I visited the student robotics team this week. They need one wheeled chassis for this season's competition robot, with a wide powered plough at the front. They build a new robot every year, so the order is one a year. They want it early, so that the drivers can practise while the team finishes its upper mechanism.

The rules: at the start the robot must fit 762 mm wide, 914 mm long and 1,524 mm high; after that it may grow. It may weigh 59 kg complete, including a 12 kg upper mechanism on the deck. An official must be able to cut all power by hand from outside.

The supplied kit must be used: a sealed 12 V, 18 Ah battery (181 × 76 × 167 mm, 6.2 kg), a 120 A main breaker, 40 A motor breakers, speed controllers, robot controller and radio.

In play it runs indoors on carpet, with ridges up to 25 mm. It should reach 2 m/s, turn on the spot, and push until its wheels slip. A match lasts two minutes. Allow 5 g on heavy items in a collision, and 200 N where people lean on the top.

The plough must be at least 500 mm wide, run no more than 30 mm above the carpet, be down within 2 s of the start, and stay put when power is cut.

Between matches they want the battery changed in 5 minutes and a damaged wheel drive replaced in 30. They'd also like a record of the knocks it takes.

They have about $6,000 for bought parts, metal and outside work. Our side is a small plate and machine shop: we have no aluminium welder, and no mould or die can be paid off on one robot.

## Design

**What the match asks of the chassis**

1. **Loads.** I budget 43.5 kg for the chassis. With 12 kg on top it weighs 55.5 kg, or 544 N, which is 91 N per wheel on six. At a friction of 1.1, a 140 mm wheel slips at 91 × 1.1 × 0.07 = 7 N·m. For a hard landing I take three times the static load. At 5 g the battery pushes with 6.2 × 9.81 × 5 = 304 N. The parts and leads come to 46.6 kg, 3.1 kg over the budget, so the wheel loads and slip currents below run 6% higher: slip takes 7.4 N·m, and six motors then draw 148 A, not 140.

**Standing, turning and pushing**

2. **Six driven wheels, steered by side speed.** The axles stand at −28, 340 and 575 mm along the body, on a 680 mm track.
   - Four wheels, at the end axles only, would scrub at a mean arm of 301 mm against a driving arm of 340 mm. That is hardly a turn on the spot. The middle pair brings the scrub arm down to 216 mm.
   - At full grip, four motors would each draw 35 A and six draw 23 A, so each motor heats less than half as much.

3. **A narrow box with pods.** Two 125 × 28 × 6 mm aluminium channels, 660 mm long, make a body 312 mm wide. A welded tube frame is out, as we can't weld it. The channels' flanges take the floor and straps with screws, and their 6 mm webs carry four pods. A near pod holds two wheel modules back to back; a far pod holds one. Twenty 50 mm holes take 0.3 kg out of the 3 mm floor, clear of the battery. At 5 g the whole robot's 2.9 kN would put only 9 MPa on the 112 mm of width left between them. The sides carry the posts and stay whole.

4. **Steel pod posts.** Each pod hangs on three 12 mm posts of 42CrMo4. Two hard-landed wheels give 2 × 273 N at 181 mm from the posts' flanges, so 33 N·m per post if they share it. Over the M8 thread a post has a modulus of 136 mm³, which gives about 240 MPa. The 8 mm tie rods pressed into the posts leave them 76 mm from the wheels' middle and see more: 2 × 273 × 76 / 3 / 49 = 280 MPa. A fourth post widens each far pod's foot from 63 to 120 mm along the robot.

**Keeping six wheels on the carpet**

5. **Parallel links.** Each wheel hangs on two pairs of 100 mm links and travels about 45 mm. At slip a wheel pulls with 100 N. A single swing arm, pivoted 107 mm above the carpet and 93 mm along from the axle, would turn that into 115 N of jacking, more than the wheel's static load. The parallel links, at 22°, give 100 × tan 22° = 40 N.

6. **Two spring rates.** Near and middle springs are 35 N/mm and stand 5° into their travel on the bare robot, so these wheels follow dips. The far wheels carry the overhanging plough. Their springs are 53 N/mm, compressed 9 mm against the droop stop: 477 N, or about 148 N at the wheel before the links move. The damper's ends stop its 13 mm stroke.

**Driving each wheel**

7. **Drill motors with our own gears.** Six industrial gearmotors would eat too much of the $6,000. A bare 12 V drill motor gives 0.25 N·m at 40 A and 0.87 N·m stalled, at 19,700 rpm free. Three spur stages, 15:57, 14:50 and 14:58, make 56:1.
   - At 40 A: 0.25 × 56 × 0.88 = 12 N·m, against 7 N·m at slip.
   - Top speed: 350 rpm, or 2.6 m/s.
   - Stalled: 42 N·m, about 100 MPa of shear in the 13 mm hexagon axle.

   The gears are alloy steel. Six 17 mm holes in each wheel gear, and five of 12 mm in the gear before it, save 0.9 kg on the robot. At the stall each 5 mm bridge between the wheel gear's holes takes 42 / 0.022 / 6 = 318 N, which bends it at no more than 65 MPa. Flanged ball bearings carry the two gear shafts, and two more carry the axle, with the twin wheels between them. A 40 mm fan blows on each motor.

**A plough that is too long for the start**

8. **It folds.** The plate is 590 × 410 × 6 mm, slopes 48°, and runs 23 mm above the carpet. Lowered, it makes the robot 1,057 mm long. A fixed plate inside 914 mm would have only 171 mm ahead of the wheelbase's tyres, and this one needs 274 mm for its slope alone. So it swings up 110°. Four rows of 40 mm holes take 0.55 kg out of it. A push on its lower edge bends it most at the arms' feet; at the rows the moment is 79, 58, 37 and 15% of that, and 80, 59, 39 and 39% of the width is left.

9. **A van door gearmotor lifts it.** The plate weighs 3.4 kg, with its centre 268 mm from the hinge: 9 N·m at most, and 12 N·m if I count 4.5 kg with the arms. The motor stalls at 35 N·m. Through 15:39 gears the plough gets 22 N·m running and 85 N·m stalled. Its worm should hold the plough without power, so there is no brake. The hexagon shaft sees about 200 MPa of shear at the stall. A crank with two screws hands the torque to two lugs in the middle; the outer arms turn on 10 mm shoulder screws in brass bushes. A potentiometer and two limit switches let the controller slow each stroke before its stops.

**Deck, battery and wiring**

10. **Straps for the upper mechanism.** The two cross straps are 6 mm thick between the ledges. With 120 N in the middle of a 256 mm span, one sags 0.8 mm; at 3 mm it would sag nearly 7 mm. With 200 N in its middle, the narrower of the 3 mm pod covers bends about 1.2 mm.

11. **Battery at the near end.** It lies flat, slides between corner posts 206 mm apart, and stops against a bar. Webbing holds it down. Four screws free the near wall.

12. **Power.** The main breaker's button stands 4 mm out of the right side, in the 154 mm gap between the covers. It doesn't cut the 7.2 V backup battery, which would go on feeding the controller, so that battery's plus lead runs through a toggle switch in the same gap, 47 mm along from the button. Each wheel motor has its own 40 A way and 10 AWG leads, which pass a grommet and a plug at the pod, with slack for the wheel's travel. The controller and radio hang in a folded tray under the straps. A small battery-powered knock logger sits on a far cover.

**Making it**

- Plates, links, covers, crank and lugs: laser-cut 6061-T6, with fits reamed afterwards.
- Sides, rails, corner posts and battery stop: sawn stock, drilled and tapped in jigs.
- Posts, pins, hubs, bushes and spacers: turned. Pins are ground.
- Gears: turned and hobbed; the wheel drives' pinions are hardened, and their two larger gears drilled.
- Springs: coiled and shot-peened.
- Motor mounts: milled. Tray: laser-cut and folded in 5052. Logger case: printed in PETG.
- Bought: motors, fans, dampers, wheels, bearings, gearmotor, sensors, plugs, backup switch and the kit's electrics.

**Putting it together**

1. Screw floor, sides, corner posts and battery stop together. Add grommets and plough brackets.
2. Build the six wheel modules on the bench.
3. Screw posts and inner rails to the sides. Slide on inner pod plates, modules and outer pod plates.
4. Fit main breaker, backup switch, end strap, left shelf and speed controllers.
5. Lower in the plough drive, fit the right shelf, and hang the plough.
6. Fit breaker panel, backup battery and battery plug, then the controller box on its straps.
7. Slide in and strap the battery, close the near wall, join the plugs, and close the covers. Stick the logger on last.

To replace a module, take off the cover, plugs and outer pod plate, and draw it off its pins.

**Check against the brief**

| Target | Verdict |
|---|---|
| 762 mm wide | To be tested: 761.5 mm nominal over screw heads; only 0.5 mm to spare, so add up the tolerances before release, and lower the screw heads if they take more |
| 914 mm long at start | Met: about 832 mm with near wheels swung up |
| 1,524 mm high | Met: about 784 mm, folded |
| 59 kg with 12 kg on top | Missed narrowly once the gear guards are on: without them the parts add up to 45.6 kg bare and the leads to 1 kg, which makes 58.6 kg with the 12 on top; without the holes in plough, floor and gears it would be 60.3 kg. Six guards of 65 g and 24 undrawn ring terminals of 2 g make it 59.04 kg, before fuses and ties, so the pod plates must get lighter |
| 2 m/s | Met by calculation: 2.6 m/s free, and at 2 m/s on 12 V a wheel still has about 9 N·m |
| Turn on the spot; 25 mm ridges | To be tested; wheels can rise 37 mm or more from the bare robot's stance, but less with 12 kg aboard, and the plough must be raised first, as its gap is only 23 mm; the team must agree to that, or its edge must go up |
| Push until wheels slip | Met by calculation for short shoves: 12 N·m against 7 at the mean wheel load, and 11 at a far wheel that carries 148 N; a long one can open the main breaker |
| Plough 500 mm wide, 30 mm gap | Width met: 590 mm. Gap 23 mm on the bare robot; to be worked out with 12 kg on the springs, and tested under braking and hard starts |
| Down in 2 s | To be tested: 110° takes 0.65 s at the free 170°/s, and the slowed ends add to that |
| Holds without power | Expected of the worm; to be confirmed by its maker and tested under knocks |
| Power cut from outside | Met but for the logger: the button cuts the main battery and so every motor, and the switch beside it cuts the 7.2 V backup battery; only the logger keeps its own coin cell, which the officials must allow, or it needs a switch |
| 5 g; 200 N on top | Battery stop, covers and end strap met by calculation: 304 N shears the stop's two M4 screws at 17 MPa; 200 N gives 147 MPa in a 40 mm strip of cover and 172 in the end strap, against 240 for 6061-T6. The upper mechanism's 589 N at 5 g is to be worked out with its fixing; the rest to be tested |
| Battery in 5 min, drive in 30 | To be tested |
| Knock record | Provided for by the logger; to be tested |
| $6,000 | Not costed, so a priced parts list is needed; drill motors, six modules of the same parts but for their springs, and processes without moulds or dies serve it |
| Two-minute match | To be tested for motor heat and battery: 120 A throughout takes 4 Ah |
| Early delivery | Not shown: suppliers' delivery times are still to be asked |

A weak spot still open: six motors at slip draw 148 A, so a long shove can open the 120 A breaker; it holds 6 N·m per wheel for a whole match. Gearing of 69:1 would bring that to 120 A, but leave 2.1 m/s free; the team must say which it needs more. The wheels have no brakes or encoders.

One I don't accept: the gears are open below and behind, and unsealed, so they can draw in a finger. The model that follows can't be released until each wheel drive has fixed guards over those openings and round the motor pinion and first gear, which run in the open motor mount. The guards must cover the holes in the gears too, stay clear of the wheel and links through the full travel, and weigh no more than 65 g for each drive. Their shape and fixing are still to be worked out, and the model doesn't have them.

design.py (build123d, millimetres) builds the pieces and their assembly, and ends with product, the parts list, where each made piece names the folder of its shop programs. Its other words: bodies: what moves as one, the first standing still; joins: how the copies of a body hold; joints: a tree, each at 0 in the pose drawn; stops: copies that meet at the end of a range; loops: pins that close a linkage; couples: gears, screws, belts and cables; followers: pushed along until they touch; rolls: how it runs on the floor; springs: their two ends; cables: drawn only; order: each copy with the way it comes from, and how far; show: about six seconds of the product at work; along: threaded on before the wire is fixed; bends: pressed aside as the other moves; carries: the load of its use; yearly: how many are made in a year; spec: the ratings, loads, sizes and flows of such a product; drives: what moves each axis; tools: tool points with their payload. Part 1 of 4:

FILE: design.py
"""Competition robot chassis: a box body, four pods, six sprung and driven twin wheels, and a folding plough."""

import math

from build123d import *


def polar(radius, angle):
    return Vector(radius, 0).rotate(Axis.Z, angle)


def turned(point, angle):
    return Vector(point).rotate(Axis.Z, angle)


def heading(vector):
    return math.degrees(math.atan2(vector.Y, vector.X))


# ---- Stock, fits and threads
SHEET, PLATE, THICK_PLATE = 3, 6, 8
LEAD, FINE_LEAD = 0.4, 0.3  # lead-in on bores and shaft ends, and in thin walls
EDGE_BREAK = 0.3  # on both faces of the plough, floor, near wall and end strap; the smaller plates are tumbled
BEARING_PRESS, JOURNAL_PRESS = 0.01, 0.005  # interference of a bearing in its plate (N7) and on its shaft (k5)
FINE_PRESS, PRESS, TIGHT = 0.02, 0.03, 0.04  # interference of the first gear stage on its shafts, of steel in reamed holes, and of brass in aluminium
PLAY = 0.2  # end float of a shaft between its bearings, and of a link on its pin at each side
PITCH = {2: 0.4, 3: 0.5, 4: 0.7, 5: 0.8, 6: 1.0, 8: 1.25}
CLEAR = {2: 2.4, 3: 3.4, 4: 4.5, 5: 5.5, 6: 6.6}
DOWEL = 4  # ISO 2338, pressed into reamed holes
SINK = 2.24  # ISO 10642 head, in screw diameters
HEX, HEX_HOLE, HEX_PILOT = 13, 13.1, 13  # shafts of drawn hexagon bar, their broached holes and the hole before broaching
SIDES = (-1, 1)

# ---- Body
TOP = 246  # covers and straps above the carpet
DECK = TOP - SHEET
BODY_HALF, SIDE_LENGTH, SIDE_HEIGHT, LEDGE = 156, 660, 125, 28
FLOOR_TOP = DECK - SIDE_HEIGHT
FLOOR_LENGTH = 645
FLOOR_HOLE, FLOOR_HOLES = 50, [(x, y) for y in (215, 275, 335, 395, 535) for x in (-90, -30, 30, 90)]  # to save weight
WEB_X = BODY_HALF - PLATE  # inner face of a side
LEDGE_X = 142.5  # line of the screws in the ledges
FLOOR_SCREWS = (40, 230, 420, 610)
STRAP_WIDTH, STRAP_Y, STRAP_PITCH = 40, (20, 204, 388), 13
SPARE_STRAP_Y = 110  # empty holes for a fourth strap
STRAP_RIB = (255, 3)  # between the ledges the cross straps are so much thicker, for the upper mechanism
HANGER_X, CLIP_HOLE, SADDLE = 44, Vector(-118, 6), (14, 10, 7)
WALL_OVERHANG = 2
POST_WIDTH, POST_DEPTH, POST_X = 25, 20, 115.5  # corner posts behind the near wall
POST_SCREW_Y, POST_SCREW_Z = 14, (22, 100)  # heights above the floor

# ---- Wheel module. Across the robot, from its middle:
MODULE_X, MODULE_SPAN = 321, 92  # middle of a module, and the room between its plates
INNER_X, OUTER_X = MODULE_X - MODULE_SPAN / 2, MODULE_X + MODULE_SPAN / 2
LINK_SPAN = 79  # between a pair of links
GEARBOX_WIDTH = 28
GEARBOX_X = INNER_X + GEARBOX_WIDTH
WHEEL_X, WHEEL_D, WHEEL_WIDTH = 340, 140, 25
WHEEL_RIM_D, WHEEL_BOSS, WHEEL_BORE, WHEEL_PCD = 108, 17, 22, 42  # bore and bolt circle
AXLE_Z = WHEEL_D / 2
# Each axle: its place along the robot, and the way to its pod. The near pods carry two modules, back to back.
# The far pods' own wheels stand beyond their covers, mostly
AXLES = {"near": (-28, 1), "middle": (340, -1), "far": (575, -1)}
AXLE_OF = {(side, *place): axle for axle, place in AXLES.items() for side in SIDES}
MODULES = list(AXLE_OF)
MODULE_NAMES = [f"{axle} {side}" for axle in AXLES for side in ("left", "right")]

# Gears as (module, teeth, shift); three stages, 56:1
MOTOR_PINION, FIRST_GEAR = (0.8, 15, 0.3), (0.8, 57, -0.3)
FIRST_PINION, SECOND_GEAR = (1, 14, 0.3), (1, 50, -0.3)
SECOND_PINION, WHEEL_GEAR = (1.25, 14, 0.3), (1.25, 58, -0.3)
PLOUGH_PINION, PLOUGH_GEAR = (2, 15, 0.3), (2, 39, -0.3)
BACKLASH = 0.06  # taken off each gear's teeth


def tip(gear):
    return gear[0] * (gear[1] + 2 + 2 * gear[2])


def centres(gear, mate):
    return gear[0] * (gear[1] + mate[1]) / 2


# On the upright, from the axle: x along its sloping front edge
LEAN, TRAIN_ANGLE = 48, -14
SECOND_AT = polar(centres(SECOND_PINION, WHEEL_GEAR), TRAIN_ANGLE)
FIRST_AT = SECOND_AT + polar(centres(FIRST_PINION, SECOND_GEAR), TRAIN_ANGLE)
MOTOR_AT = FIRST_AT + Vector(0, centres(MOTOR_PINION, FIRST_GEAR))
KNUCKLES_AT = (Vector(111, 21), Vector(104, -15))
KNUCKLE_R, GUARD_R, AXLE_BOSS_R = 11, 36, 18
COVER_FROM, COVER_TO, COVER_FACE = 23, 98, 32  # the bar that covers the gears
GEARBOX_SCREWS_AT = (Vector(38, 28), Vector(88, 28), Vector(80, -42))
GEARBOX_DOWELS_AT = (Vector(88, 8), Vector(66, -37))
GEARBOX_OUTLINE = [(COVER_FROM, COVER_FACE), (COVER_FROM, 15), (28, -22), (74, -51), (89, -47), (COVER_TO, 20), (COVER_TO, COVER_FACE)]

# Flanged ball bearings as (bore, outside, flange, outside of the inner ring, bore of the outer ring, width)
F608, F6901 = (8, 22, 25, 12.1, 19.2, 7), (12, 24, 26.5, 15.5, 20.6, 6)
BEARING_FLANGE = 1.5
SHAFT_JOURNAL, AXLE_JOURNAL = F608[0] + JOURNAL_PRESS, F6901[0] + JOURNAL_PRESS
SHAFT_END, AXLE_END = F608[5] + 0.1, F6901[5] + 0.1  # lengths of the journals

# Drill motor, its mount and its fan
MOTOR_D, MOTOR_LENGTH, MOTOR_PILOT, MOTOR_SCREWS, MOTOR_SHAFT = 48, 70, 17.5, 29, 5  # face and shaft
MOTOR_TAB, TAB_SIZE, FLAG_SIZE = 14, (1, 6, 6), (5, 16, 6)  # terminals from the axis, and the insulated flag receptacle on each
MOTOR_VENT = (14, 10, 12)  # four round the brushes: length, width, and middle from the back
MOUNT_DEPTH, MOUNT_HALF, MOUNT_LEG, MOUNT_BACK, MOUNT_FRONT = 30, 29.5, 8, -18, 25
MOUNT_HOLES = [Vector(x, y * (MOUNT_HALF - MOUNT_LEG / 2)) for x in (14, -13) for y in (1, -1)]
MOUNT_SCREWS_AT = [MOTOR_AT + Vector(hole.Y, hole.X) for hole in MOUNT_HOLES[:3]]
MOUNT_DOWELS = [Vector(6, way * (MOUNT_HALF - MOUNT_LEG / 2)) for way in SIDES]
MOUNT_DOWELS_AT = [MOTOR_AT + Vector(hole.Y, hole.X) for hole in MOUNT_DOWELS]
DOWEL_PILOT, DOWEL_DEPTH = 3.7, 8
DOWEL_SLOT = (4.6, 4.05)  # the second dowel stands in a slot that points at the first, square to the gears' line of centres
MOTOR_X = INNER_X - PLATE - MOUNT_DEPTH
FAN_SIZE, FAN_DEPTH, FAN_PITCH, FAN_BORE, FAN_SETBACK = 40, 10, 32, 37, 30
FAN_PLATE_SCREWS = (9, 21)  # from the motor's face

# Turned pieces, as (diameter, length) from the inner end outward
GEAR_FACE = 8
FIRST_GEAR_X, SECOND_GEAR_X, WHEEL_GEAR_X, HUB_X = 248, 277.2, 287, 297
MOTOR_PINION_STEPS = [(tip(MOTOR_PINION), GEAR_FACE + 2)]
FIRST_GEAR_STEPS = [(tip(FIRST_GEAR), GEAR_FACE), (20, 9)]
FIRST_BORE, SECOND_BORE = 7, 10
FIRST_KEY, FIRST_KEY_Z = (2, 14, 1.2, 1), 8.5  # DIN 6885: width, length, depth in the shaft and in the hub
SECOND_KEY, SECOND_KEY_Z = (3, 8, 1.8, 1.4), 12
FIRST_HUB = sum(length for _, length in FIRST_GEAR_STEPS)
SHAFT_X = INNER_X + BEARING_FLANGE - SHAFT_END  # where the second shaft begins
FIRST_SHAFT_STEPS = [(FIRST_BORE + FINE_PRESS, FIRST_HUB), (SHAFT_JOURNAL, INNER_X + BEARING_FLANGE - FIRST_GEAR_X - FIRST_HUB), (tip(FIRST_PINION), 10.3), (10, 14.7 - PLAY), (SHAFT_JOURNAL, SHAFT_END + PLAY)]
SECOND_GEAR_STEPS = [(tip(SECOND_GEAR), GEAR_FACE + 1)]
SECOND_SHAFT_STEPS = [(SHAFT_JOURNAL, SHAFT_END), (SECOND_BORE + PRESS, 9.7), (tip(SECOND_PINION), 12), (10, 3.3 - PLAY), (SHAFT_JOURNAL, SHAFT_END + PLAY)]
GEAR_BOSS = 17.5  # bears on an inner ring only
WHEEL_GEAR_HOLES, SECOND_GEAR_HOLES = (17, 22, 6), (12, 14.5, 5)  # to save weight: diameter, radius of their circle, and number
WHEEL_GEAR_STEPS = [(GEAR_BOSS, WHEEL_GEAR_X - INNER_X - BEARING_FLANGE), (tip(WHEEL_GEAR), HUB_X - WHEEL_GEAR_X)]
HUB_FLANGE = 6
HUB_STEPS = [(26, WHEEL_X - WHEEL_BOSS - HUB_FLANGE - HUB_X), (56, HUB_FLANGE), (WHEEL_BORE - 0.05, WHEEL_BOSS + 7)]
HUB_RELIEF = (16, 12)  # counterbore that shortens the broached length
HUB_END = HUB_X + sum(length for _, length in HUB_STEPS)
AXLE_HEX = HUB_END - INNER_X - BEARING_FLANGE
AXLE_SLEEVE_STEPS = [(16, OUTER_X - BEARING_FLANGE - HUB_END - PLAY)]
AXLE_ENDS = (AXLE_END, AXLE_SLEEVE_STEPS[0][1] + PLAY + AXLE_END)
GEARBOX_SPACER_STEPS = [(8, GEARBOX_WIDTH)]

# ---- Suspension. In a module's side view, from the axle: x toward the pod, y up
LINK, LINK_R, LINK_ANGLE = 100, 10, 22
# The links swing TRAVEL, 45 mm at the wheel. The near and middle wheels ride DROOP into it, and follow dips.
# The far ones are preloaded against their stop, or the overhanging plough would dive into the carpet at each halt
TRAVEL, DROOP = 27, {"near": 5, "middle": 5, "far": 0}
KNUCKLES = [turned(knuckle, LEAN) for knuckle in KNUCKLES_AT]
PIVOTS = [knuckle + polar(LINK, LINK_ANGLE) for knuckle in KNUCKLES]
PIN_D, PIN_PLAY, TUBE_SEAT, TUBE_D = 8, 0.07, 10, 12
PIN_SEAT = PIN_D - PIN_PLAY - PRESS  # the pins are pressed right through their plates, and flanged screws close their ends
PIN_THREAD, POST_THREAD = 12, 18  # depth of the threads in the ends of pins and tie rods, and in the feet of posts
POD_SPAN = 102  # between the plates of a pod
POD_INNER_X, POD_OUTER_X = MODULE_X - POD_SPAN / 2, MODULE_X + POD_SPAN / 2
EYE_WIDTH = 10


def tube_steps(span):
    seat = (TUBE_SEAT + TIGHT, (span - LINK_SPAN) / 2 - PLAY)
    return [seat, (TUBE_D, LINK_SPAN), seat]


PIVOT_TUBE_STEPS, KNUCKLE_TUBE_STEPS = tube_steps(POD_SPAN), tube_steps(MODULE_SPAN)
EYE_SLEEVE_STEPS = [KNUCKLE_TUBE_STEPS[0], (TUBE_D, 2), (TUBE_SEAT, (LINK_SPAN - EYE_WIDTH) / 2 - PLAY - 2)]
SPACER_BORE = 8.5

# A pod hangs on brass-plated steel posts. Each has a spigot and a flange on the side's web, an M8 screw from inside the body,
# and a tie rod pressed into its end; a brace post ends in the pod's inner plate instead
POST_SEAT, POST_SPIGOT, POST_FLANGE = 12, PLATE - 0.5, (18, 3)
POD_POST_STEPS = [(POST_SEAT - 0.03, POST_SPIGOT), POST_FLANGE, (TUBE_D, POD_INNER_X - PLATE - BODY_HALF - POST_FLANGE[1])]
BRACE_POST_STEPS = [*POD_POST_STEPS, (PIN_D - PIN_PLAY, PLATE - PLAY)]
ROD_SEAT, ROD_NOSE, ROD_PILOT = 20, (7.5, 1), 7.7  # the rod's nose stops on the floor of the pilot hole
TIE_ROD_X = POD_INNER_X - PLATE - ROD_SEAT
TIE_ROD_STEPS = [ROD_NOSE, (PIN_D + PRESS, ROD_SEAT - ROD_NOSE[1]), (PIN_D - PIN_PLAY, POD_SPAN + 2 * PLATE)]

# The damper has a ball in each eye, and leans outward from the middle of the upper knuckle to a tie rod under the cover
DAMPER_ARM, DAMPER_ANGLE, DAMPER_TOP_X = 29.5, 127, 342  # that rod from the upper pivot
DAMPER_TOPS = {axle: PIVOTS[0] + polar(DAMPER_ARM, DAMPER_ANGLE + droop) for axle, droop in DROOP.items()}
LONG_SPACER_STEPS = [(TUBE_D, DAMPER_TOP_X - POD_INNER_X - EYE_WIDTH / 2)]
SHORT_SPACER_STEPS = [(TUBE_D, POD_OUTER_X - DAMPER_TOP_X - EYE_WIDTH / 2)]


def damper_length(swing):
    """Between its eyes, with the links so far from their droop stop."""
    return math.hypot((polar(DAMPER_ARM, DAMPER_ANGLE) + polar(LINK, LINK_ANGLE - swing)).length, DAMPER_TOP_X - MODULE_X)


DAMPER_D, DAMPER_ROD, DAMPER_BORE, DAMPER_NOSE, PISTON_AT, PISTON = 18, 5, 14, 37, 51, 4
BALL_D, EYE_D, EYE_RIM = 13.2, 16.6, 6  # the eye's rim is a ball too, and passes the 17 mm core of the preload ring
BUFFER_STEPS = [(14, 13)]  # rubber on the rod, squeezed in the last 5 mm of the stroke
# Shot-peened springs as (outside, wire, active coils, fitted length, free length)
SPRING = (26, 3.8, 5.5, 47, 50.6)  # 35 N/mm
FAR_SPRING = (27.5, 4.5, 6.5, 61, 70)  # 53 N/mm
SPRINGS, SPRING_SEAT = {"near": SPRING, "middle": SPRING, "far": FAR_SPRING}, 16
RING_STEPS, RING_PITCH = [(29, 5)], 1

# ---- Pods, in the robot's side view (y, z)
COVER_IN, COVER_OUT = 158, 379
COVER_END, COVER_HOLES = 14, (-66, -22, 22, 66)
RAIL_WIDTH, RAIL_SHORT, RAIL_SCREW_END, RAIL_HOLE = 20, 5, 28, 4.5  # bars under the covers
RAIL_Z = DECK - PLATE / 2
RAIL_X = (BODY_HALF + RAIL_WIDTH / 2, POD_OUTER_X - RAIL_WIDTH / 2)
NEAR_POD_Y = (AXLES["near"][0] + AXLES["middle"][0]) / 2


def side_view(axle, point):
    y, toward = AXLES[axle]
    return Vector(y + toward * point.X, AXLE_Z + point.Y)


PODS = {
    "near": {
        "cover": (86, 248),
        "holes_toward": 1,
        "axles": ("near", "middle"),
        "rods": [side_view("near", DAMPER_TOPS["near"]), side_view("middle", DAMPER_TOPS["middle"]), Vector(NEAR_POD_Y, 148)],
        "braces": [],
        "outer": [(90, DECK), (96, 182), (134, 138), (178, 138), (240, 182), (246, DECK)],
        "inner": [(96, 237), (96, 195), (140, 139), (172, 139), (216, 195), (216, 237)],
        "grommet": Vector(NEAR_POD_Y, 192),
    },
    "far": {
        "cover": (402, 519),
        "holes_toward": -1,
        "axles": ("far",),
        "rods": [side_view("far", DAMPER_TOPS["far"]), Vector(392, 222), Vector(378, 180)],  # the lowest stays clear of the middle tyre at full bump
        "braces": [Vector(498, 227)],  # over the wheel's reach
        "outer": [(390, DECK), (383, 230), (369, 184), (369, 170), (392, 138), (455, 200), (490, 228), (518, 230), (518, DECK)],
        "inner": [(384, 232), (369, 184), (369, 170), (402, 160), (451, 205), (507, 218), (507, 237), (428, 237), (418, 232)],
        "grommet": Vector(404, 193),
    },
}
for pod in PODS.values():
    pod["middle"], pod["length"] = sum(pod["cover"]) / 2, pod["cover"][1] - pod["cover"][0]
    pod["pins"] = [side_view(axle, pivot) for axle in pod["axles"] for pivot in PIVOTS]
    pod["rail_screws"] = [way * (pod["length"] / 2 - RAIL_SCREW_END) for way in SIDES]
    pod["cover_screws"] = [way * (pod["length"] / 2 - COVER_END) for way in SIDES]
    pod["origin"] = Vector(pod["middle"], DECK)

# ---- Plough. In the side view, from its hinge
HINGE = Vector(575, 322)
PLOUGH_WIDTH, PLOUGH_LENGTH, PLOUGH_SLOPE, PLOUGH_TOP = 590, 410, 48, Vector(105, 6)
PLOUGH_LIFT = 110  # it folds to stand within the starting length of 914 mm
PLOUGH_SLOT = (8, 60)
PLOUGH_HOLE, PLOUGH_HOLE_PITCH, PLOUGH_HOLE_ROWS = 40, 60, {205: 3, 260: 6, 315: 9, 370: 9}  # to save weight: number in each row, by its way down the slope


def under_plough(down, behind=0):
    """A point so far down the plough from its top edge, and so far behind its back."""
    return PLOUGH_TOP + turned((down, -behind), -PLOUGH_SLOPE)


BRACKET_OUTLINE = [(-12, 12), (-27, -76), (-27, -100), (-3, -135), (85, -135), under_plough(70), under_plough(-8)]  # the corner is cut off for the far motor's terminals
BRACKET_SCREWS = [Vector(y, z) for y in (5, 70) for z in (-97, -122)]
BRACKET_X = BODY_HALF + PLATE
ARM_ANGLE, ARM_HALF, ARM_KNEE, TAIL_HALF = -30, 14, 100, 7
CAM_R = 52  # the end of the tail and a lobe under the arm are arcs about the hinge, and run over the limit switches
LOBE_FOOT, LOBE_ANGLE = 30, -40
ARM_FOOT, ARM_SCREWS = (40, 150), (60, 130)
ARM_BUSH_SEAT, ARM_BUSH_BORE = 14, 10.1  # on an ISO 7379 shoulder screw 10 x 10
ARM_BUSH_STEPS = [(18, 1.2), (ARM_BUSH_SEAT + TIGHT, THICK_PLATE)]
WASHERS = {2: (2.2, 5, 0.3), 8: (8.4, 16, 1.6)}  # ISO 7089: bore, outside, thickness
SHOULDER_X = BRACKET_X + WASHERS[8][2]
ARM_X = SHOULDER_X + 2 * PLAY
CHEEK_X = 24
CHEEK_FOOT = (47, 70)
CHEEK_OUTLINE = [(-17, 17), (-17, -104), (CHEEK_FOOT[0], FLOOR_TOP - HINGE.Y), (CHEEK_FOOT[1], FLOOR_TOP - HINGE.Y), (85, -79), (112, -40), (142, 0), (126, 13)]
CRANK_WIDTH, CRANK_HUB_R, CRANK_END_R = 15, 16, 11
CRANK_SCREWS = (Vector(68, 0), Vector(100, -20))  # two, so that the crank hands its torque straight to the lugs
LUG_FOOT, LUG_SCREWS = (10, 72), (25, 56)
PINION_ANGLE = -70
PINION_AT = polar(centres(PLOUGH_PINION, PLOUGH_GEAR), PINION_ANGLE)
CHEEK_SEAT, PLOUGH_JOURNAL, CHEEK_BUSH_BORE = 21, 12, 12.05  # the seat also takes the gearmotor's pilot; plain bushes bear its stall
CHEEK_BUSH_STEPS = [(24, 1.1), (CHEEK_SEAT + TIGHT, PLATE)]
CHEEK_BUSH_X = CHEEK_X - CHEEK_BUSH_STEPS[0][1]
PLOUGH_HEX = 2 * CHEEK_BUSH_X - PLAY
SENSOR_GAP = 1  # the left journal ends so far short of the potentiometer, so that the bush takes the shaft's thrust
PLOUGH_ENDS = (CHEEK_X + PLATE - SENSOR_GAP - PLOUGH_HEX / 2, CHEEK_X + PLATE - PLOUGH_HEX / 2)
SHAFT_STUB = 10  # of the shaft, outside the right cheek
# A hollow-shaft potentiometer lies on the left cheek, on a flatted end of the shaft
SENSOR_SHAFT, SENSOR_FLAT, SENSOR_PLAY, SENSOR_SIZE, SENSOR_EAR = (6, 10), 1, 0.05, (24, 9), 2
SENSOR_SCREWS = [polar(16, angle) for angle in (45, 225)]
SENSOR_EARS = [Vector(screw.X, -screw.Y) for screw in SENSOR_SCREWS]  # as seen from outside
PLOUGH_GEAR_STEPS = [(GEAR_BOSS, 4), (tip(PLOUGH_GEAR), 10), (GEAR_BOSS, PLOUGH_HEX / 2 - CRANK_WIDTH / 2 - 14)]
PLOUGH_PINION_STEPS = [(24, 11), (tip(PLOUGH_PINION), 11)]
PLOUGH_KEY, PLOUGH_KEY_X, PINION_SCREW_X = (4, 20, 2.5, 1.8), 11, 5.5
WORM_HEAD_X, WORM_ANGLE, WORM_BOLTS = -58, 70, [polar(32, angle) for angle in (0, 120, 240)]
WORM_OFFSET, WORM_FLANGE, WORM_CAN = 34, 75, (58, 80)
WORM_WALL, WORM_CLIPS = (-48, 30, 47), (-38, -8, 24)  # beside the worm: from, to and height; the lid's clips along it
BLOCK_AT, BLOCK_SIZE, BLOCK_SCREWS = Vector(16, -95), (60, 12), (-18, 18)
SHELF_Y, SHELF_SCREWS, LEFT_SHELF_WIDTH = (542, SIDE_LENGTH), (560, 605, 650), 64
CLEAT_SIZE, CLEAT_SCREW_X, CLEAT_SCREWS = (25, 108, 10), 47, (587, 628)  # under the right shelf
CLEAT_Z = DECK - CLEAT_SIZE[2] / 2

# Limit switches as (direction from the hinge, way that the cam comes), and the upper stop on each bracket
SWITCHES = [(ARM_ANGLE + LOBE_ANGLE + 9, -1), (ARM_ANGLE + PLOUGH_LIFT + 180, 1)]
SWITCH_PITCH, SWITCH_PRESSED, SWITCH_ASIDE, SWITCH_HINGE, SWITCH_THICK = 9.5, 8.7, 3, (-8.6, 7.6), 6.4
SWITCH_SWING = 8.5  # of the lever, from free to pressed
SWITCH_HOLE = 3.4  # wide for its M2 screws, so that a switch can be set 0.7 either way


def along_switch(switch, x):
    direction, way = switch
    return turned((CAM_R + SWITCH_PRESSED, way * (x - SWITCH_ASIDE)), direction)


SWITCH_SCREWS = [along_switch(switch, way * SWITCH_PITCH / 2) for switch in SWITCHES for way in SIDES]
STOP_SLEEVE, STOP_D = (10, 10), 16  # a steel sleeve in a rubber tyre
STOP_AT = turned((-42, -TAIL_HALF - STOP_D / 2), ARM_ANGLE + PLOUGH_LIFT)

# ---- Electrics
BATTERY = (181, 167, 76)  # 12 V 18 Ah case, lying on its back
BATTERY_Y, BATTERY_STEP, BATTERY_POST_X, BATTERY_POST_Z = 2, 17, 70, 48
BATTERY_END = BATTERY_Y + BATTERY[1]
BATTERY_SEAM = 139  # from its foot
LUG_Y = BATTERY_END - BATTERY_STEP / 2
WEBBING, WEBBING_Y = (30, 1.5), 95
STOP_BAR, STOP_BAR_SCREWS = (120, 12), (-45, 45)
DRIVER_SIZE, DRIVER_HOLES, DRIVER_POSTS = (70, 56), (Vector(-29, 23), Vector(29, -23)), (29, 9)  # speed controller
DRIVER_TERMINALS = [Vector(x * DRIVER_POSTS[0], y * DRIVER_POSTS[1]) for x in SIDES for y in SIDES]
DRIVER_Y, DRIVER_Z = {"near": 90, "middle": 260, "far": 480}, 180
PLOUGH_DRIVER_AT = Vector(50, -37)
DRIVER_POST_TOP, CRIMP_SLEEVE, RING_THICK = 14, (6.5, 13, 7), 1  # the sleeve of a ring terminal: where it begins, length, diameter
GROMMET = (25, 20)  # hole and bore
# The main breaker's button looks out through the right side, between the pods
BREAKER_AT, BREAKER_SCREWS, BREAKER_STUD = Vector(334, 211), (Vector(-29, -16), Vector(29, 16)), Vector(29, -8)
BREAKER_FLANGE, BREAKER_DEPTH, BREAKER_BOOT, BREAKER_BUTTON, BUTTON_HOLE = (73, 48, 8), 26, 14, (12, 10), 14
# The backup battery's toggle switch stands beside it: body, then diameter and length of bushing and lever, then the nut's flats and height
TOGGLE_AT, TOGGLE_BODY, TOGGLE_BUSHING, TOGGLE_LEVER, TOGGLE_NUT = Vector(381, 203), (8, 13, 10), (6, 9), (3, 10), (8, 2)
# Panel, backup battery and the battery's plug lie in the open far bay, where a hand reaches them from above
PANEL_AT, PANEL_SIZE, PANEL_SCREWS = Vector(40, 467), (130, 80, 22), (Vector(-57, 0), Vector(57, 0))
BACKUP_AT, BACKUP_SIZE, BACKUP_SCREWS = Vector(-62, 453), (58, 50, 30), (Vector(-21, 0), Vector(21, 0))
BATTERY_PLUG_AT, BATTERY_PLUG, PLUG_SCREW_SINK = Vector(-12, 452), (81, 37, 16), 3
PLUG_POSTS = [Vector(-17, way * 9.5) for way in SIDES]  # the robot's half is screwed on two standoffs
TRAY, TRAY_SHEET, TRAY_Y, TRAY_CORNER = (209, 254, 54), 2, 303, 5
HANGER_GAP, BOARD_THICK, BOARD_HOLE, STANDOFF = 5, 2, 3.2, 50
BOARD_TOP = DECK - STRAP_RIB[1] - HANGER_GAP
BOARD_UNDER = BOARD_TOP - BOARD_THICK
TRAY_Z = BOARD_TOP - TRAY[2]
BOARD = (200, 248)
HANGERS = [Vector(side * HANGER_X, y - TRAY_Y) for y in STRAP_Y[1:] for side in SIDES]
SOCKET_Z, SOCKETS = 29, [(-68, 20, 22), (-26, 15, 14), (14, 15, 14), (57, 15, 14)]  # x, width, height
SOCKET_EAR, SOCKET_PLAY = 5, 0.6
# In the tray, as (middle, size)
TRAY_UNITS = {"controller": (Vector(0, -25), (150, 95, 22)), "radio": (Vector(-48, 52), (96, 46, 20))}
UNIT_SCREW_END = 8
AERIAL_AT, AERIAL = (-46, 31), (10, 14, 70)  # on the tray's far wall: diameter, elbow, and whip, which rises above the deck
# Right-angle headers lie at the board's edges, behind windows in the tray, as (middle of the mouth, way that it faces, plug)
BOARD_PLUGS, PLUG_REACH, WINDOW_PLAY = {"signal": (9, 6), "backup": (6.5, 6), "supply": (8.5, 8.5)}, 10, 1  # width and height of each plug


def far_header(x, plug):
    return Vector(x, BOARD[1] / 2), 90, plug


PULSE_HEADERS = {(axle, side): (Vector(side * BOARD[0] / 2, y), 90 - 90 * side, "signal") for axle, y in zip(AXLES, (-55, -18, 19)) for side in SIDES} | {("plough", -1): far_header(-75, "signal")}
SENSOR_HEADER, SWITCH_HEADERS = far_header(-61, "signal"), (far_header(74, "signal"), far_header(88, "signal"))
BACKUP_HEADER, SUPPLY_HEADER = far_header(-88, "backup"), far_header(58, "supply")
EDGE_HEADERS = [*PULSE_HEADERS.values(), SENSOR_HEADER, *SWITCH_HEADERS, BACKUP_HEADER, SUPPLY_HEADER]
FEED_HEADER, RIBBON_HEADER = Vector(58, 62), Vector(16, 62)  # to the controller, with slack to lift the board off
# Patch wires on the board's upper face, as points from its middle
JUMPERS = [
    [(60, 40), (46, 0), (20, -24), (-20, -32), (-56, -18), (-77, 26)],
    [(66, 40), (60, 10), (48, -22)],
    [(72, 40), (76, 14), (74, -8)],
    [(54, 34), (44, 18), (20, 42), (-10, 52), (-26, 62)],
    [(-78, 38), (-82, -10), (-76, -45), (-70, -66)],
    [(-64, 58), (-62, 0), (-60, -40), (-63, -66)],
    [(54, 26), (48, 4), (36, -40)],
    [(-52, -22), (-30, -36), (0, -44)],
    [(-54, -40), (-36, -56), (-14, -66)],
    [(80, 52), (88, 30), (90, 4)],
]
# Two-pole plugs in the motor leads, as (end toward the driver, end toward the motor) on the right side
PLUG_SIZE = (50, 22, 12)
PLUGS = {"near": ((238, 116, 178), (208, 76, 178)), "middle": ((238, 196, 178), (208, 236, 178)), "far": ((186, 400, 188), (236, 400, 188))}
PLOUGH_PLUG = ((-118, 630, 345), (-92, 588, 337))
SIGNAL_PLUG, SIGNAL_PLUG_SIZE = ((-112, 92, 216), (-88, 96, 216)), (24, 16, 9)  # in the near left pulse lead
FAN_PLUG_SIZE, FAN_PLUG_X = (36, 14, 9), 206
FAN_PLUGS = {"near": Vector(104, 203), "middle": Vector(208, 203), "far": Vector(440, 207)}
CASE, CASE_WALL, CASE_LID, CASE_AT, CASE_ANGLE = (98, 48, 28), 2, 3, (-222, 462), -36
CASE_PAD = (80, 38, 2)  # hook and loop under it
CASE_SCREWS = [Vector(x * (CASE[0] / 2 - 6), y * (CASE[1] / 2 - 6)) for x in SIDES for y in SIDES]
DSUB_X, DSUB_PITCH, DSUB_SHELL = -33, 25, (9.6, 18)  # nine-pin D-sub socket
LOGGER, LOGGER_HOLES, LOGGER_Z, LOGGER_HEADER = (64, 38), (Vector(-24, 0), Vector(24, 0)), 10, Vector(-22, 12)


# ======== Features that many pieces share ========
UP = (Align.CENTER, Align.CENTER, Align.MIN)
DOWN = (Align.CENTER, Align.CENTER, Align.MAX)


def facing(point, normal):
    """A place on a face; holes and screws run into it against the normal."""
    return Location(Plane(origin=point, z_dir=normal))


def on_top(points, z):
    return [Location((Vector(point).X, Vector(point).Y, z)) for point in points]


def holes(diameter, places, depth):
    with Locations(*places):
        Cylinder(diameter / 2, depth, align=DOWN, mode=Mode.SUBTRACT)


def through(diameter, points, thickness):
    """Holes through a plate that lies evenly about z = 0."""
    holes(diameter, on_top(points, thickness / 2), thickness)


def mouths(diameter, places, size=LEAD):
    with Locations(*places):
        Cone(diameter / 2, diameter / 2 + size, size, align=DOWN, mode=Mode.SUBTRACT)


def seats(diameter, points, thickness):
    """Reamed holes through a plate, with a lead-in on both faces."""
    through(diameter, points, thickness)
    mouths(diameter, [facing((Vector(p).X, Vector(p).Y, way * thickness / 2), (0, 0, way)) for p in points for way in SIDES])


def countersunk(size, points, thickness):
    through(CLEAR[size], points, thickness)
    mouths(CLEAR[size], on_top(points, thickness / 2), (SINK * size - CLEAR[size]) / 2)


def tapped(size, places, depth):
    """Blind threads, drilled three pitches deeper."""
    holes(size, places, depth)
    holes(round(size - PITCH[size], 1), places, depth + 3 * PITCH[size])


def cornered(points, radius=0, origin=(0, 0)):
    with BuildSketch() as outline:
        Polygon(*[Vector(point) - Vector(origin) for point in points], align=None)
        if radius:
            fillet(outline.vertices(), radius)
    return outline.sketch


def wrapped(circles):
    """The outline drawn tight round (centre, radius) circles, listed anticlockwise."""
    circles = [(Vector(centre), radius) for centre, radius in circles]
    pairs = list(zip(circles, circles[1:] + circles[:1]))
    normals = [heading(b - a) - math.degrees(math.acos((ra - rb) / (b - a).length)) for (a, ra), (b, rb) in pairs]
    with BuildSketch() as outline:
        with BuildLine():
            for k, ((a, ra), (b, rb)) in enumerate(pairs):
                CenterArc(a, ra, normals[k - 1], (normals[k] - normals[k - 1]) % 360)
                Line(a + polar(ra, normals[k]), b + polar(rb, normals[k]))
        make_face()
    return outline.sketch


def length_of(steps):
    return sum(length for _, length in steps)


def contour(steps):
    """(radius, z) along a turned piece; the ends and the corners of plain steps are chamfered."""
    points, z = [], 0
    for k, (diameter, length) in enumerate(steps):
        r = diameter / 2
        before = r - (steps[k - 1][0] / 2 if k else 0)
        after = r - (steps[k + 1][0] / 2 if k + 1 < len(steps) else 0)
        low, high = (LEAD if k in (0, len(steps) - 1) or length > 2 else 0, ) * 2
        points += [(r - low, z), (r, z + low)] if low and before > 1.4 or k == 0 else [(r, z)]
        z += length
        points += [(r, z - high), (r - high, z)] if high and after > 1.4 else [(r, z)]
    return points


def half_section(points):
    with BuildSketch(Plane.XZ) as section:
        Polygon(*points, align=None)
    return section.sketch


def blank(steps, bore=0, lead=LEAD):
    """Half the section of a turned piece, to revolve about z."""
    top, r = length_of(steps), bore / 2
    inside = [(r + lead, top), (r, top - lead), (r, lead), (r + lead, 0)] if bore and lead else [(r, top), (r, 0)]
    return half_section(contour(steps) + inside)


def tooth_gaps(gear, z):
    """The gaps of a 20 degree involute gear, with a tooth on the x axis."""
    module, teeth, shift = gear
    pressure, pitch_r = math.radians(20), module * teeth / 2
    base, root, outer = pitch_r * math.cos(pressure), pitch_r - (1.25 - shift) * module, tip(gear) / 2 + 0.05
    involute = lambda angle: math.tan(angle) - angle
    half_tooth = (math.pi / 2 + 2 * shift * math.tan(pressure) - BACKLASH / module) / teeth + involute(pressure)
    flank = lambda r, way: polar(r, way * math.degrees(math.pi / teeth - half_tooth + involute(math.acos(min(base / r, 1)))))
    start = max(base, root + 0.2 * module)
    with BuildSketch() as gap:
        with BuildLine():
            foot = [polar(root, heading(flank(start, way)) * 0.6) for way in SIDES]
            Polyline(flank(start, -1), *foot, flank(start, 1))
            for way in SIDES:
                ThreePointArc(flank(start, way), flank((start + outer) / 2, way), flank(outer, way))
            Polyline(flank(outer, -1), (outer + module, 0), flank(outer, 1))
        make_face()
    with BuildSketch(Plane.XY.offset(z)) as gaps:
        with PolarLocations(0, teeth, start_angle=180 / teeth):
            add(gap.sketch)
    return gaps.sketch


def toothed_span(steps, gear):
    k = [diameter for diameter, _ in steps].index(tip(gear))
    return length_of(steps[:k]), length_of(steps[:k + 1])


def hob(steps, gear):
    low, high = toothed_span(steps, gear)
    extrude(tooth_gaps(gear, low), high - low, dir=(0, 0, 1), mode=Mode.SUBTRACT)


def hexagon(across_flats, z=0):
    with BuildSketch(Plane.XY.offset(z)) as outline:
        RegularPolygon(across_flats / 2, 6, major_radius=False)
    return outline.sketch


def keyway(key, bore, length):
    """A hub's keyway, toward +x."""
    Box(bore / 2 + key[3], key[0], length, align=(Align.MIN, Align.CENTER, Align.MIN), mode=Mode.SUBTRACT)


def keyseat(key, diameter, z):
    """A shaft's closed keyseat, toward +x."""
    with BuildSketch(Plane(origin=(diameter / 2 - key[2], 0, z), x_dir=(0, 0, 1), z_dir=(1, 0, 0))) as seat:
        SlotOverall(key[1], key[0])
    extrude(seat.sketch, key[0], mode=Mode.SUBTRACT)


def lighten(sizes, top, depth):
    """A ring of holes through a gear, with none at its keyway."""
    diameter, r, count = sizes
    holes(diameter, on_top([polar(r, 360 * (k + 0.5) / count) for k in range(count)], top), depth)


# ======== Body ========
def make_side(side):
    """A channel along y; the origin is the lower outer corner of its near end."""
    web = lambda points: [facing((0, p.X, p.Y - FLOOR_TOP), (1, 0, 0)) for p in points]
    ledge_x = LEDGE_X - BODY_HALF
    with BuildPart() as channel:
        Box(LEDGE, SIDE_LENGTH, SIDE_HEIGHT, align=(Align.MAX, Align.MIN, Align.MIN))
        with Locations((-PLATE, 0, PLATE)):
            Box(LEDGE, SIDE_LENGTH, SIDE_HEIGHT - 2 * PLATE, align=(Align.MAX, Align.MIN, Align.MIN), mode=Mode.SUBTRACT)
        holes(3, on_top([(ledge_x, y + way * STRAP_PITCH / 2) for y in (*STRAP_Y, SPARE_STRAP_Y) for way in SIDES], SIDE_HEIGHT), PLATE)
        holes(3, on_top([(ledge_x, y) for y in SHELF_SCREWS], SIDE_HEIGHT), PLATE)
        holes(4, on_top([(ledge_x, y) for y in FLOOR_SCREWS], PLATE), PLATE)
        for pod in PODS.values():
            posts = web(pod["rods"] + pod["braces"])
            holes(POST_SEAT, posts, PLATE)
            mouths(POST_SEAT, posts + [post * Location((0, 0, -PLATE), (180, 0, 0)) for post in posts])
            holes(GROMMET[0], web([pod["grommet"]]), PLATE)
            tapped(3, web([Vector(pod["middle"] + y, RAIL_Z) for y in pod["rail_screws"]]), 7)
        holes(CLEAR[5], web([HINGE + screw for screw in BRACKET_SCREWS]), PLATE)
        holes(4, web([Vector(y - hole.X, DRIVER_Z + hole.Y) if side > 0 else Vector(y, DRIVER_Z) + hole for y in DRIVER_Y.values() for hole in DRIVER_HOLES]), PLATE)
        if side < 0:
            mirror(about=Plane.YZ, mode=Mode.REPLACE)
        else:
            holes(BUTTON_HOLE, web([BREAKER_AT]), PLATE)
            holes(CLEAR[6], web([TOGGLE_AT]), PLATE)
            holes(CLEAR[4], web([BREAKER_AT + Vector(screw.X, -screw.Y) for screw in BREAKER_SCREWS]), PLATE)
    return channel.part


def make_left_side():
    return make_side(-1)


def make_right_side():
    return make_side(1)


FLOOR_M4 = [Vector(side * LEDGE_X, y) for y in FLOOR_SCREWS for side in SIDES]
FLOOR_BAR_M4 = [Vector(side * POST_X, POST_DEPTH / 2) for side in SIDES] + [Vector(x, BATTERY_END + STOP_BAR[1] / 2) for x in STOP_BAR_SCREWS]
FLOOR_UNIT_M4 = [BACKUP_AT + screw for screw in BACKUP_SCREWS] + [PANEL_AT + screw for screw in PANEL_SCREWS]
FLOOR_M3 = [Vector(side * (CHEEK_X + PLATE / 2), HINGE.X + sum(CHEEK_FOOT) / 2) for side in SIDES] + [BATTERY_PLUG_AT + post for post in PLUG_POSTS]


def make_floor():
    with BuildPart() as floor:
        with BuildSketch():
            Rectangle(2 * BODY_HALF, FLOOR_LENGTH, align=(Align.CENTER, Align.MIN))
            with Locations(*[(side * (BATTERY[0] + SHEET) / 2, WEBBING_Y) for side in SIDES]):
                SlotOverall(WEBBING[0] + 6, SHEET, rotation=90, mode=Mode.SUBTRACT)  # for the battery strap
        extrude(amount=SHEET / 2, both=True)
        through(CLEAR[4], FLOOR_M4 + FLOOR_BAR_M4 + FLOOR_UNIT_M4, SHEET)
        through(CLEAR[3], FLOOR_M3, SHEET)
        through(FLOOR_HOLE, FLOOR_HOLES, SHEET)
    return floor.part


def make_near_wall():
    """The origin is level with the floor's upper face."""
    with BuildPart() as wall:
        with BuildSketch():
            with Locations((0, SIDE_HEIGHT / 2)):
                RectangleRounded(2 * (BODY_HALF + WALL_OVERHANG), SIDE_HEIGHT + 2 * SHEET, 1)
        extrude(amount=SHEET / 2, both=True)
        countersunk(3, [(side * POST_X, z) for side in SIDES for z in POST_SCREW_Z], SHEET)
    return wall.part


def make_corner_post():
    with BuildPart() as post:
        Box(POST_WIDTH, POST_DEPTH, SIDE_HEIGHT, align=(Align.CENTER, Align.MIN, Align.MIN))
        tapped(3, on_top([(way * STRAP_PITCH / 2, POST_SCREW_Y) for way in SIDES], SIDE_HEIGHT), 8)
        tapped(3, [facing((0, 0, z), (0, -1, 0)) for z in POST_SCREW_Z], 8)
        tapped(4, [facing((0, POST_DEPTH / 2, 0), (0, 0, -1))], 10)
    return post.part


STRAP_SCREWS = [Vector(side * LEDGE_X, way * STRAP_PITCH / 2) for side in SIDES for way in SIDES]
STRAP_POST_SCREWS = [Vector(side * POST_X + way * STRAP_PITCH / 2, POST_SCREW_Y - STRAP_Y[0]) for side in SIDES for way in SIDES]
STRAP_HANGERS = [Vector(side * HANGER_X, 0) for side in SIDES]


def make_cross_strap():
    with BuildPart() as strap:
        Box(2 * BODY_HALF, STRAP_WIDTH, SHEET)
        with Locations((0, 0, -SHEET / 2)):
            Box(STRAP_RIB[0], STRAP_WIDTH, STRAP_RIB[1], align=DOWN)
        holes(CLEAR[3], on_top([*STRAP_HANGERS, CLIP_HOLE], SHEET / 2), SHEET + STRAP_RIB[1])
        countersunk(3, STRAP_SCREWS + STRAP_HANGERS, SHEET)
    return strap.part


def make_end_strap():
    with BuildPart() as strap:
        Box(2 * BODY_HALF, STRAP_WIDTH, SHEET)
        countersunk(3, STRAP_SCREWS + STRAP_HANGERS + STRAP_POST_SCREWS, SHEET)
    return strap.part


def make_battery_stop():
    with BuildPart() as bar:
        Box(STOP_BAR[0], STOP_BAR[1], STOP_BAR[1], align=UP)
        holes(4, on_top([(x, 0) for x in STOP_BAR_SCREWS], STOP_BAR[1]), STOP_BAR[1])
    return bar.part


# ======== Pods ========
COVER_X = (COVER_IN + COVER_OUT) / 2
COVER_SCREW_X = [x + RAIL_HOLE for x in RAIL_X]


def make_cover(pod):
    with BuildPart() as cover:
        with BuildSketch():
            RectangleRounded(COVER_OUT - COVER_IN, pod["length"], 1)
        extrude(amount=SHEET / 2, both=True)
        through(CLEAR[4], [(x - COVER_X, y) for x in COVER_SCREW_X for y in pod["cover_screws"]], SHEET)
        through(CLEAR[3], [(x, pod["holes_toward"] * (pod["length"] / 2 - 6.5)) for x in COVER_HOLES], SHEET)
    return cover.part


def make_near_cover():
    return make_cover(PODS["near"])


def make_far_cover():
    return make_cover(PODS["far"])


def make_rail(pod):
    with BuildPart() as rail:
        Box(RAIL_WIDTH, pod["length"] - 2 * RAIL_SHORT, PLATE)
        through(4, [(RAIL_HOLE, y) for y in pod["cover_screws"]], PLATE)
        holes(CLEAR[3], [facing((RAIL_WIDTH / 2, y, 0), (1, 0, 0)) for y in pod["rail_screws"]], RAIL_WIDTH)
    return rail.part


def make_near_rail():
    return make_rail(PODS["near"])


def make_far_rail():
    return make_rail(PODS["far"])


def make_pod_outer_plate(pod):
    with BuildPart() as plate:
        extrude(cornered(pod["outer"], 2, pod["origin"]), PLATE / 2, both=True)
        seats(PIN_D, [point - pod["origin"] for point in pod["rods"] + pod["pins"]], PLATE)
        through(3, [(y, RAIL_Z - DECK) for y in pod["rail_screws"]], PLATE)
    return plate.part


def make_pod_inner_plate(pod):
    with BuildPart() as plate:
        extrude(cornered(pod["inner"], 5, pod["origin"]), PLATE / 2, both=True)
        seats(PIN_SEAT, [point - pod["origin"] for point in pod["pins"]], PLATE)
        seats(PIN_D, [point - pod["origin"] for point in pod["rods"] + pod["braces"]], PLATE)
    return plate.part


def make_near_pod_outer_plate():
    return make_pod_outer_plate(PODS["near"])


def make_far_pod_outer_plate():
    return make_pod_outer_plate(PODS["far"])


def make_near_pod_inner_plate():
    return make_pod_inner_plate(PODS["near"])


def make_far_pod_inner_plate():
    return make_pod_inner_plate(PODS["far"])


def make_pin(length):
    """A ground steel rod, tapped at both ends."""
    with BuildPart() as pin:
        revolve(blank([(PIN_D - PIN_PLAY, length)]), Axis.Z)
        tapped(5, [facing((0, 0, length), (0, 0, 1)), facing((0, 0, 0), (0, 0, -1))], PIN_THREAD)
    return pin.part


def make_tie_rod():
    with BuildPart() as rod:
        revolve(blank(TIE_ROD_STEPS), Axis.Z)
        tapped(5, on_top([(0, 0)], length_of(TIE_ROD_STEPS)), PIN_THREAD)
    return rod.part


def make_pod_post():
    end = on_top([(0, 0)], length_of(POD_POST_STEPS))
    with BuildPart() as post:
        revolve(blank(POD_POST_STEPS), Axis.Z)
        tapped(8, [facing((0, 0, 0), (0, 0, -1))], POST_THREAD)
        holes(ROD_PILOT, end, ROD_SEAT)
        holes(PIN_D, end, ROD_SEAT - ROD_NOSE[1] / 2)
        mouths(PIN_D, end)
    return post.part


def make_brace_post():
    with BuildPart() as post:
        revolve(blank(BRACE_POST_STEPS), Axis.Z)
        tapped(8, [facing((0, 0, 0), (0, 0, -1))], POST_THREAD)
        tapped(5, on_top([(0, 0)], length_of(BRACE_POST_STEPS)), PIN_THREAD)
    return post.part


def make_pivot_pin():
    return make_pin(POD_SPAN + 2 * PLATE)


def make_knuckle_pin():
    return make_pin(MODULE_SPAN + 2 * PLATE)


def make_sleeve(steps, bore, lead=LEAD):
    with BuildPart() as sleeve:
        revolve(blank(steps, bore, lead), Axis.Z)
    return sleeve.part


def make_long_spacer():
    return make_sleeve(LONG_SPACER_STEPS, SPACER_BORE)


def make_short_spacer():
    return make_sleeve(SHORT_SPACER_STEPS, SPACER_BORE)


# ======== Suspension ========
def make_link():
    with BuildPart() as link:
        extrude(wrapped([((0, 0), LINK_R), ((LINK, 0), LINK_R)]), PLATE / 2, both=True)
        seats(TUBE_SEAT, [(0, 0), (LINK, 0)], PLATE)
    return link.part


def make_pivot_tube():
    return make_sleeve(PIVOT_TUBE_STEPS, PIN_D, FINE_LEAD)


def make_knuckle_tube():
    return make_sleeve(KNUCKLE_TUBE_STEPS, PIN_D, FINE_LEAD)


def make_eye_sleeve():
    return make_sleeve(EYE_SLEEVE_STEPS, PIN_D, FINE_LEAD)


def make_coil(sizes):
    outside, wire, _, fitted, _ = sizes
    with BuildPart() as spring:
        Cylinder(outside / 2, fitted, align=UP)
        Cylinder(outside / 2 - wire, fitted, align=UP, mode=Mode.SUBTRACT)
    return spring.part


def make_spring():
    return make_coil(SPRING)


def make_far_spring():
    return make_coil(FAR_SPRING)


def make_preload_ring():
    return make_sleeve(RING_STEPS, DAMPER_D, 0)


def damper_eye(z):
    """Half the section of an eye at z, to revolve about its pin."""
    with BuildSketch(Plane.XZ) as section:
        with Locations((0, z)):
            Circle(EYE_D / 2)
            Circle(BALL_D / 2 + 0.03, mode=Mode.SUBTRACT)
            Rectangle(EYE_RIM, EYE_D, align=(Align.CENTER, Align.MIN), mode=Mode.INTERSECT)
    return section.sketch


def make_damper_ball():
    with BuildPart() as ball:
        Sphere(BALL_D / 2)
        Cylinder(BALL_D, EYE_WIDTH, mode=Mode.INTERSECT)
        Cylinder(PIN_D / 2, EYE_WIDTH, mode=Mode.SUBTRACT)
    return ball.part


def make_damper_rod():
    """Along z from its lower eye: eye, spring seat, rod and piston."""
    piston, neck = DAMPER_BORE / 2 - 0.05, EYE_RIM / 2 - 0.2
    with BuildPart() as rod:
        revolve(half_section([(0, 7), (neck, 7), (neck, 9), (5, 10), (SPRING[0] / 2, SPRING_SEAT - 2), (SPRING[0] / 2, SPRING_SEAT), (DAMPER_ROD / 2, SPRING_SEAT), (DAMPER_ROD / 2, PISTON_AT),
                              (piston, PISTON_AT), (piston, PISTON_AT + PISTON), (0, PISTON_AT + PISTON)]), Axis.Z)
        revolve(damper_eye(0), Axis.X)
    return rod.part


def make_damper_body():
    """In the rod's coordinates, fully extended; the ends of its chamber are the droop and bump stops."""
    length = damper_length(0)
    high = PISTON_AT + PISTON + length - damper_length(TRAVEL)
    gland, r, neck = DAMPER_ROD / 2 + 0.03, DAMPER_D / 2, EYE_RIM / 2 - 0.2
    with BuildPart() as body:
        revolve(half_section([(gland, DAMPER_NOSE), (r - 1, DAMPER_NOSE), (r, DAMPER_NOSE + 1), (r, length - 11), (neck, length - 9), (neck, length - 7), (0, length - 7),
                              (0, high), (DAMPER_BORE / 2, high), (DAMPER_BORE / 2, PISTON_AT), (gland, PISTON_AT)]), Axis.Z)
        revolve(damper_eye(length), Axis((0, 0, length), (1, 0, 0)))
    return body.part


def make_damper_buffer():
    return make_sleeve(BUFFER_STEPS, DAMPER_ROD, 0)


# ======== Upright and gearbox ========
def make_inner_plate():
    with BuildPart() as plate:
        extrude(wrapped([((0, 0), GUARD_R), (GEARBOX_SCREWS_AT[2], 9), (KNUCKLES_AT[1], KNUCKLE_R), (KNUCKLES_AT[0], KNUCKLE_R)]), PLATE / 2, both=True)
        seats(F6901[1] - BEARING_PRESS, [(0, 0)], PLATE)
        seats(F608[1] - BEARING_PRESS, [SECOND_AT, FIRST_AT], PLATE)
        seats(PIN_SEAT, KNUCKLES_AT, PLATE)
        seats(DOWEL, [*GEARBOX_DOWELS_AT, *MOUNT_DOWELS_AT], PLATE)
        through(4, [*GEARBOX_SCREWS_AT, *MOUNT_SCREWS_AT], PLATE)
    return plate.part


def make_outer_plate():
    with BuildPart() as plate:
        extrude(wrapped([((0, 0), AXLE_BOSS_R), (KNUCKLES_AT[1], KNUCKLE_R), (KNUCKLES_AT[0], KNUCKLE_R)]), PLATE / 2, both=True)
        seats(F6901[1] - BEARING_PRESS, [(0, 0)], PLATE)
        seats(PIN_SEAT, KNUCKLES_AT, PLATE)
    return plate.part


def make_gearbox_plate():
    with BuildPart() as plate:
        extrude(cornered(GEARBOX_OUTLINE, 2), PLATE / 2, both=True)
        seats(F608[1] - BEARING_PRESS, [SECOND_AT, FIRST_AT], PLATE)
        seats(DOWEL, GEARBOX_DOWELS_AT, PLATE)
        through(CLEAR[4], GEARBOX_SCREWS_AT, PLATE)
    return plate.part

def make_gear_cover():
    """Its lower end is mitred to clear the wheel gear."""
    with BuildPart() as cover:
        back = COVER_FACE - THICK_PLATE
        extrude(cornered([(COVER_FROM, COVER_FACE), (COVER_FROM + THICK_PLATE, back), (COVER_TO, back), (COVER_TO, COVER_FACE)]), GEARBOX_WIDTH / 2, both=True)
        through(CLEAR[4], GEARBOX_SCREWS_AT[:2], GEARBOX_WIDTH)
    return cover.part


def make_gearbox_spacer():
    return make_sleeve(GEARBOX_SPACER_STEPS, CLEAR[4])


def make_motor_mount():
    """A channel; the motor stands on z = 0, and x points to the upright's front edge."""
    with BuildPart() as mount:
        with Locations((MOUNT_BACK, 0, 0)):
            Box(MOUNT_FRONT - MOUNT_BACK, 2 * MOUNT_HALF, MOUNT_DEPTH, align=(Align.MIN, Align.CENTER, Align.MIN))
        with Locations((MOUNT_BACK, 0, PLATE)):
            Box(MOUNT_FRONT - MOUNT_BACK, 2 * (MOUNT_HALF - MOUNT_LEG), MOUNT_DEPTH, align=(Align.MIN, Align.CENTER, Align.MIN), mode=Mode.SUBTRACT)
        holes(MOTOR_PILOT, on_top([(0, 0)], PLATE), PLATE)
        mouths(MOTOR_PILOT, [facing((0, 0, 0), (0, 0, -1))])
        holes(CLEAR[4], on_top([(0, way * MOTOR_SCREWS / 2) for way in SIDES], PLATE), PLATE)
        holes(CLEAR[4], on_top(MOUNT_HOLES, MOUNT_DEPTH), MOUNT_DEPTH)
        holes(DOWEL_PILOT, on_top(MOUNT_DOWELS, MOUNT_DEPTH), MOUNT_DEPTH)
        holes(DOWEL, on_top(MOUNT_DOWELS[:1], MOUNT_DEPTH), DOWEL_DEPTH)
        mouths(DOWEL, on_top(MOUNT_DOWELS[:1], MOUNT_DEPTH))
        with BuildSketch(Plane.XY.offset(MOUNT_DEPTH)):
            with Locations(MOUNT_DOWELS[1]):
                SlotOverall(*DOWEL_SLOT, rotation=90)
        extrude(amount=-DOWEL_DEPTH, mode=Mode.SUBTRACT)
        chamfer(mount.edges(Select.LAST).group_by(Axis.Z)[-1], LEAD)
        holes(3, [facing((0, way * MOUNT_HALF, z), (0, way, 0)) for way in SIDES for z in FAN_PLATE_SCREWS], MOUNT_LEG)
    return mount.part


FAN_HOLES = [Vector(x * FAN_PITCH / 2, y * FAN_PITCH / 2) for x in SIDES for y in SIDES]


def make_fan_plate():
    """The origin is under the fan; x runs outward to the mount."""
    with BuildPart() as plate:
        half, end = FAN_SIZE / 2 + 1, FAN_SETBACK + MOUNT_DEPTH - 4
        extrude(cornered([(-half, -half), (end, -half), (end, half), (-half, half)], 2), SHEET / 2, both=True)
        through(FAN_BORE, [(0, 0)], SHEET)
        through(3, FAN_HOLES, SHEET)
        through(CLEAR[3], [(FAN_SETBACK + z, 0) for z in FAN_PLATE_SCREWS], SHEET)
    return plate.part


def make_motor_pinion():
    with BuildPart() as pinion:
        revolve(blank(MOTOR_PINION_STEPS, MOTOR_SHAFT - FINE_PRESS), Axis.Z)
        hob(MOTOR_PINION_STEPS, MOTOR_PINION)
    return pinion.part


def make_first_gear():
    with BuildPart() as gear:
        revolve(blank(FIRST_GEAR_STEPS, FIRST_BORE, FINE_LEAD), Axis.Z)
        hob(FIRST_GEAR_STEPS, FIRST_GEAR)
        keyway(FIRST_KEY, FIRST_BORE, FIRST_HUB)
    return gear.part


def make_first_shaft():
    with BuildPart() as shaft:
        revolve(blank(FIRST_SHAFT_STEPS), Axis.Z)
        hob(FIRST_SHAFT_STEPS, FIRST_PINION)
        keyseat(FIRST_KEY, FIRST_BORE, FIRST_KEY_Z)
    return shaft.part


def make_second_gear():
    with BuildPart() as gear:
        revolve(blank(SECOND_GEAR_STEPS, SECOND_BORE), Axis.Z)
        hob(SECOND_GEAR_STEPS, SECOND_GEAR)
        keyway(SECOND_KEY, SECOND_BORE, length_of(SECOND_GEAR_STEPS))
        lighten(SECOND_GEAR_HOLES, length_of(SECOND_GEAR_STEPS), length_of(SECOND_GEAR_STEPS))
    return gear.part


def make_second_shaft():
    with BuildPart() as shaft:
        revolve(blank(SECOND_SHAFT_STEPS), Axis.Z)
        hob(SECOND_SHAFT_STEPS, SECOND_PINION)
        keyseat(SECOND_KEY, SECOND_BORE, SECOND_KEY_Z)
    return shaft.part


def make_hexagon_gear(steps, teeth):
    with BuildPart() as gear:
        revolve(blank(steps, HEX_PILOT), Axis.Z)
        hob(steps, teeth)
        extrude(hexagon(HEX_HOLE), length_of(steps), mode=Mode.SUBTRACT)
    return gear.part


def make_wheel_gear():
    with BuildPart() as gear:
        add(make_hexagon_gear(WHEEL_GEAR_STEPS, WHEEL_GEAR))
        lighten(WHEEL_GEAR_HOLES, length_of(WHEEL_GEAR_STEPS), WHEEL_GEAR_STEPS[1][1])
    return gear.part


def make_hexagon_shaft(length, ends, journal):
    """The hexagon starts at z = 0; a round journal stands out at each end."""
    r, low, high = journal / 2, -ends[0], length + ends[1]
    with BuildPart() as shaft:
        revolve(half_section([(0, low), (r - LEAD, low), (r, low + LEAD), (r, high - LEAD), (r - LEAD, high), (0, high)]), Axis.Z)
        extrude(hexagon(HEX), length)
    return shaft.part


def make_axle():
    return make_hexagon_shaft(AXLE_HEX, AXLE_ENDS, AXLE_JOURNAL)


AXLE_SLEEVE_BORE = 12.1
WHEEL_SCREWS = [polar(WHEEL_PCD / 2, angle) for angle in (0, 120, 240)]


def make_axle_sleeve():
    return make_sleeve(AXLE_SLEEVE_STEPS, AXLE_SLEEVE_BORE)
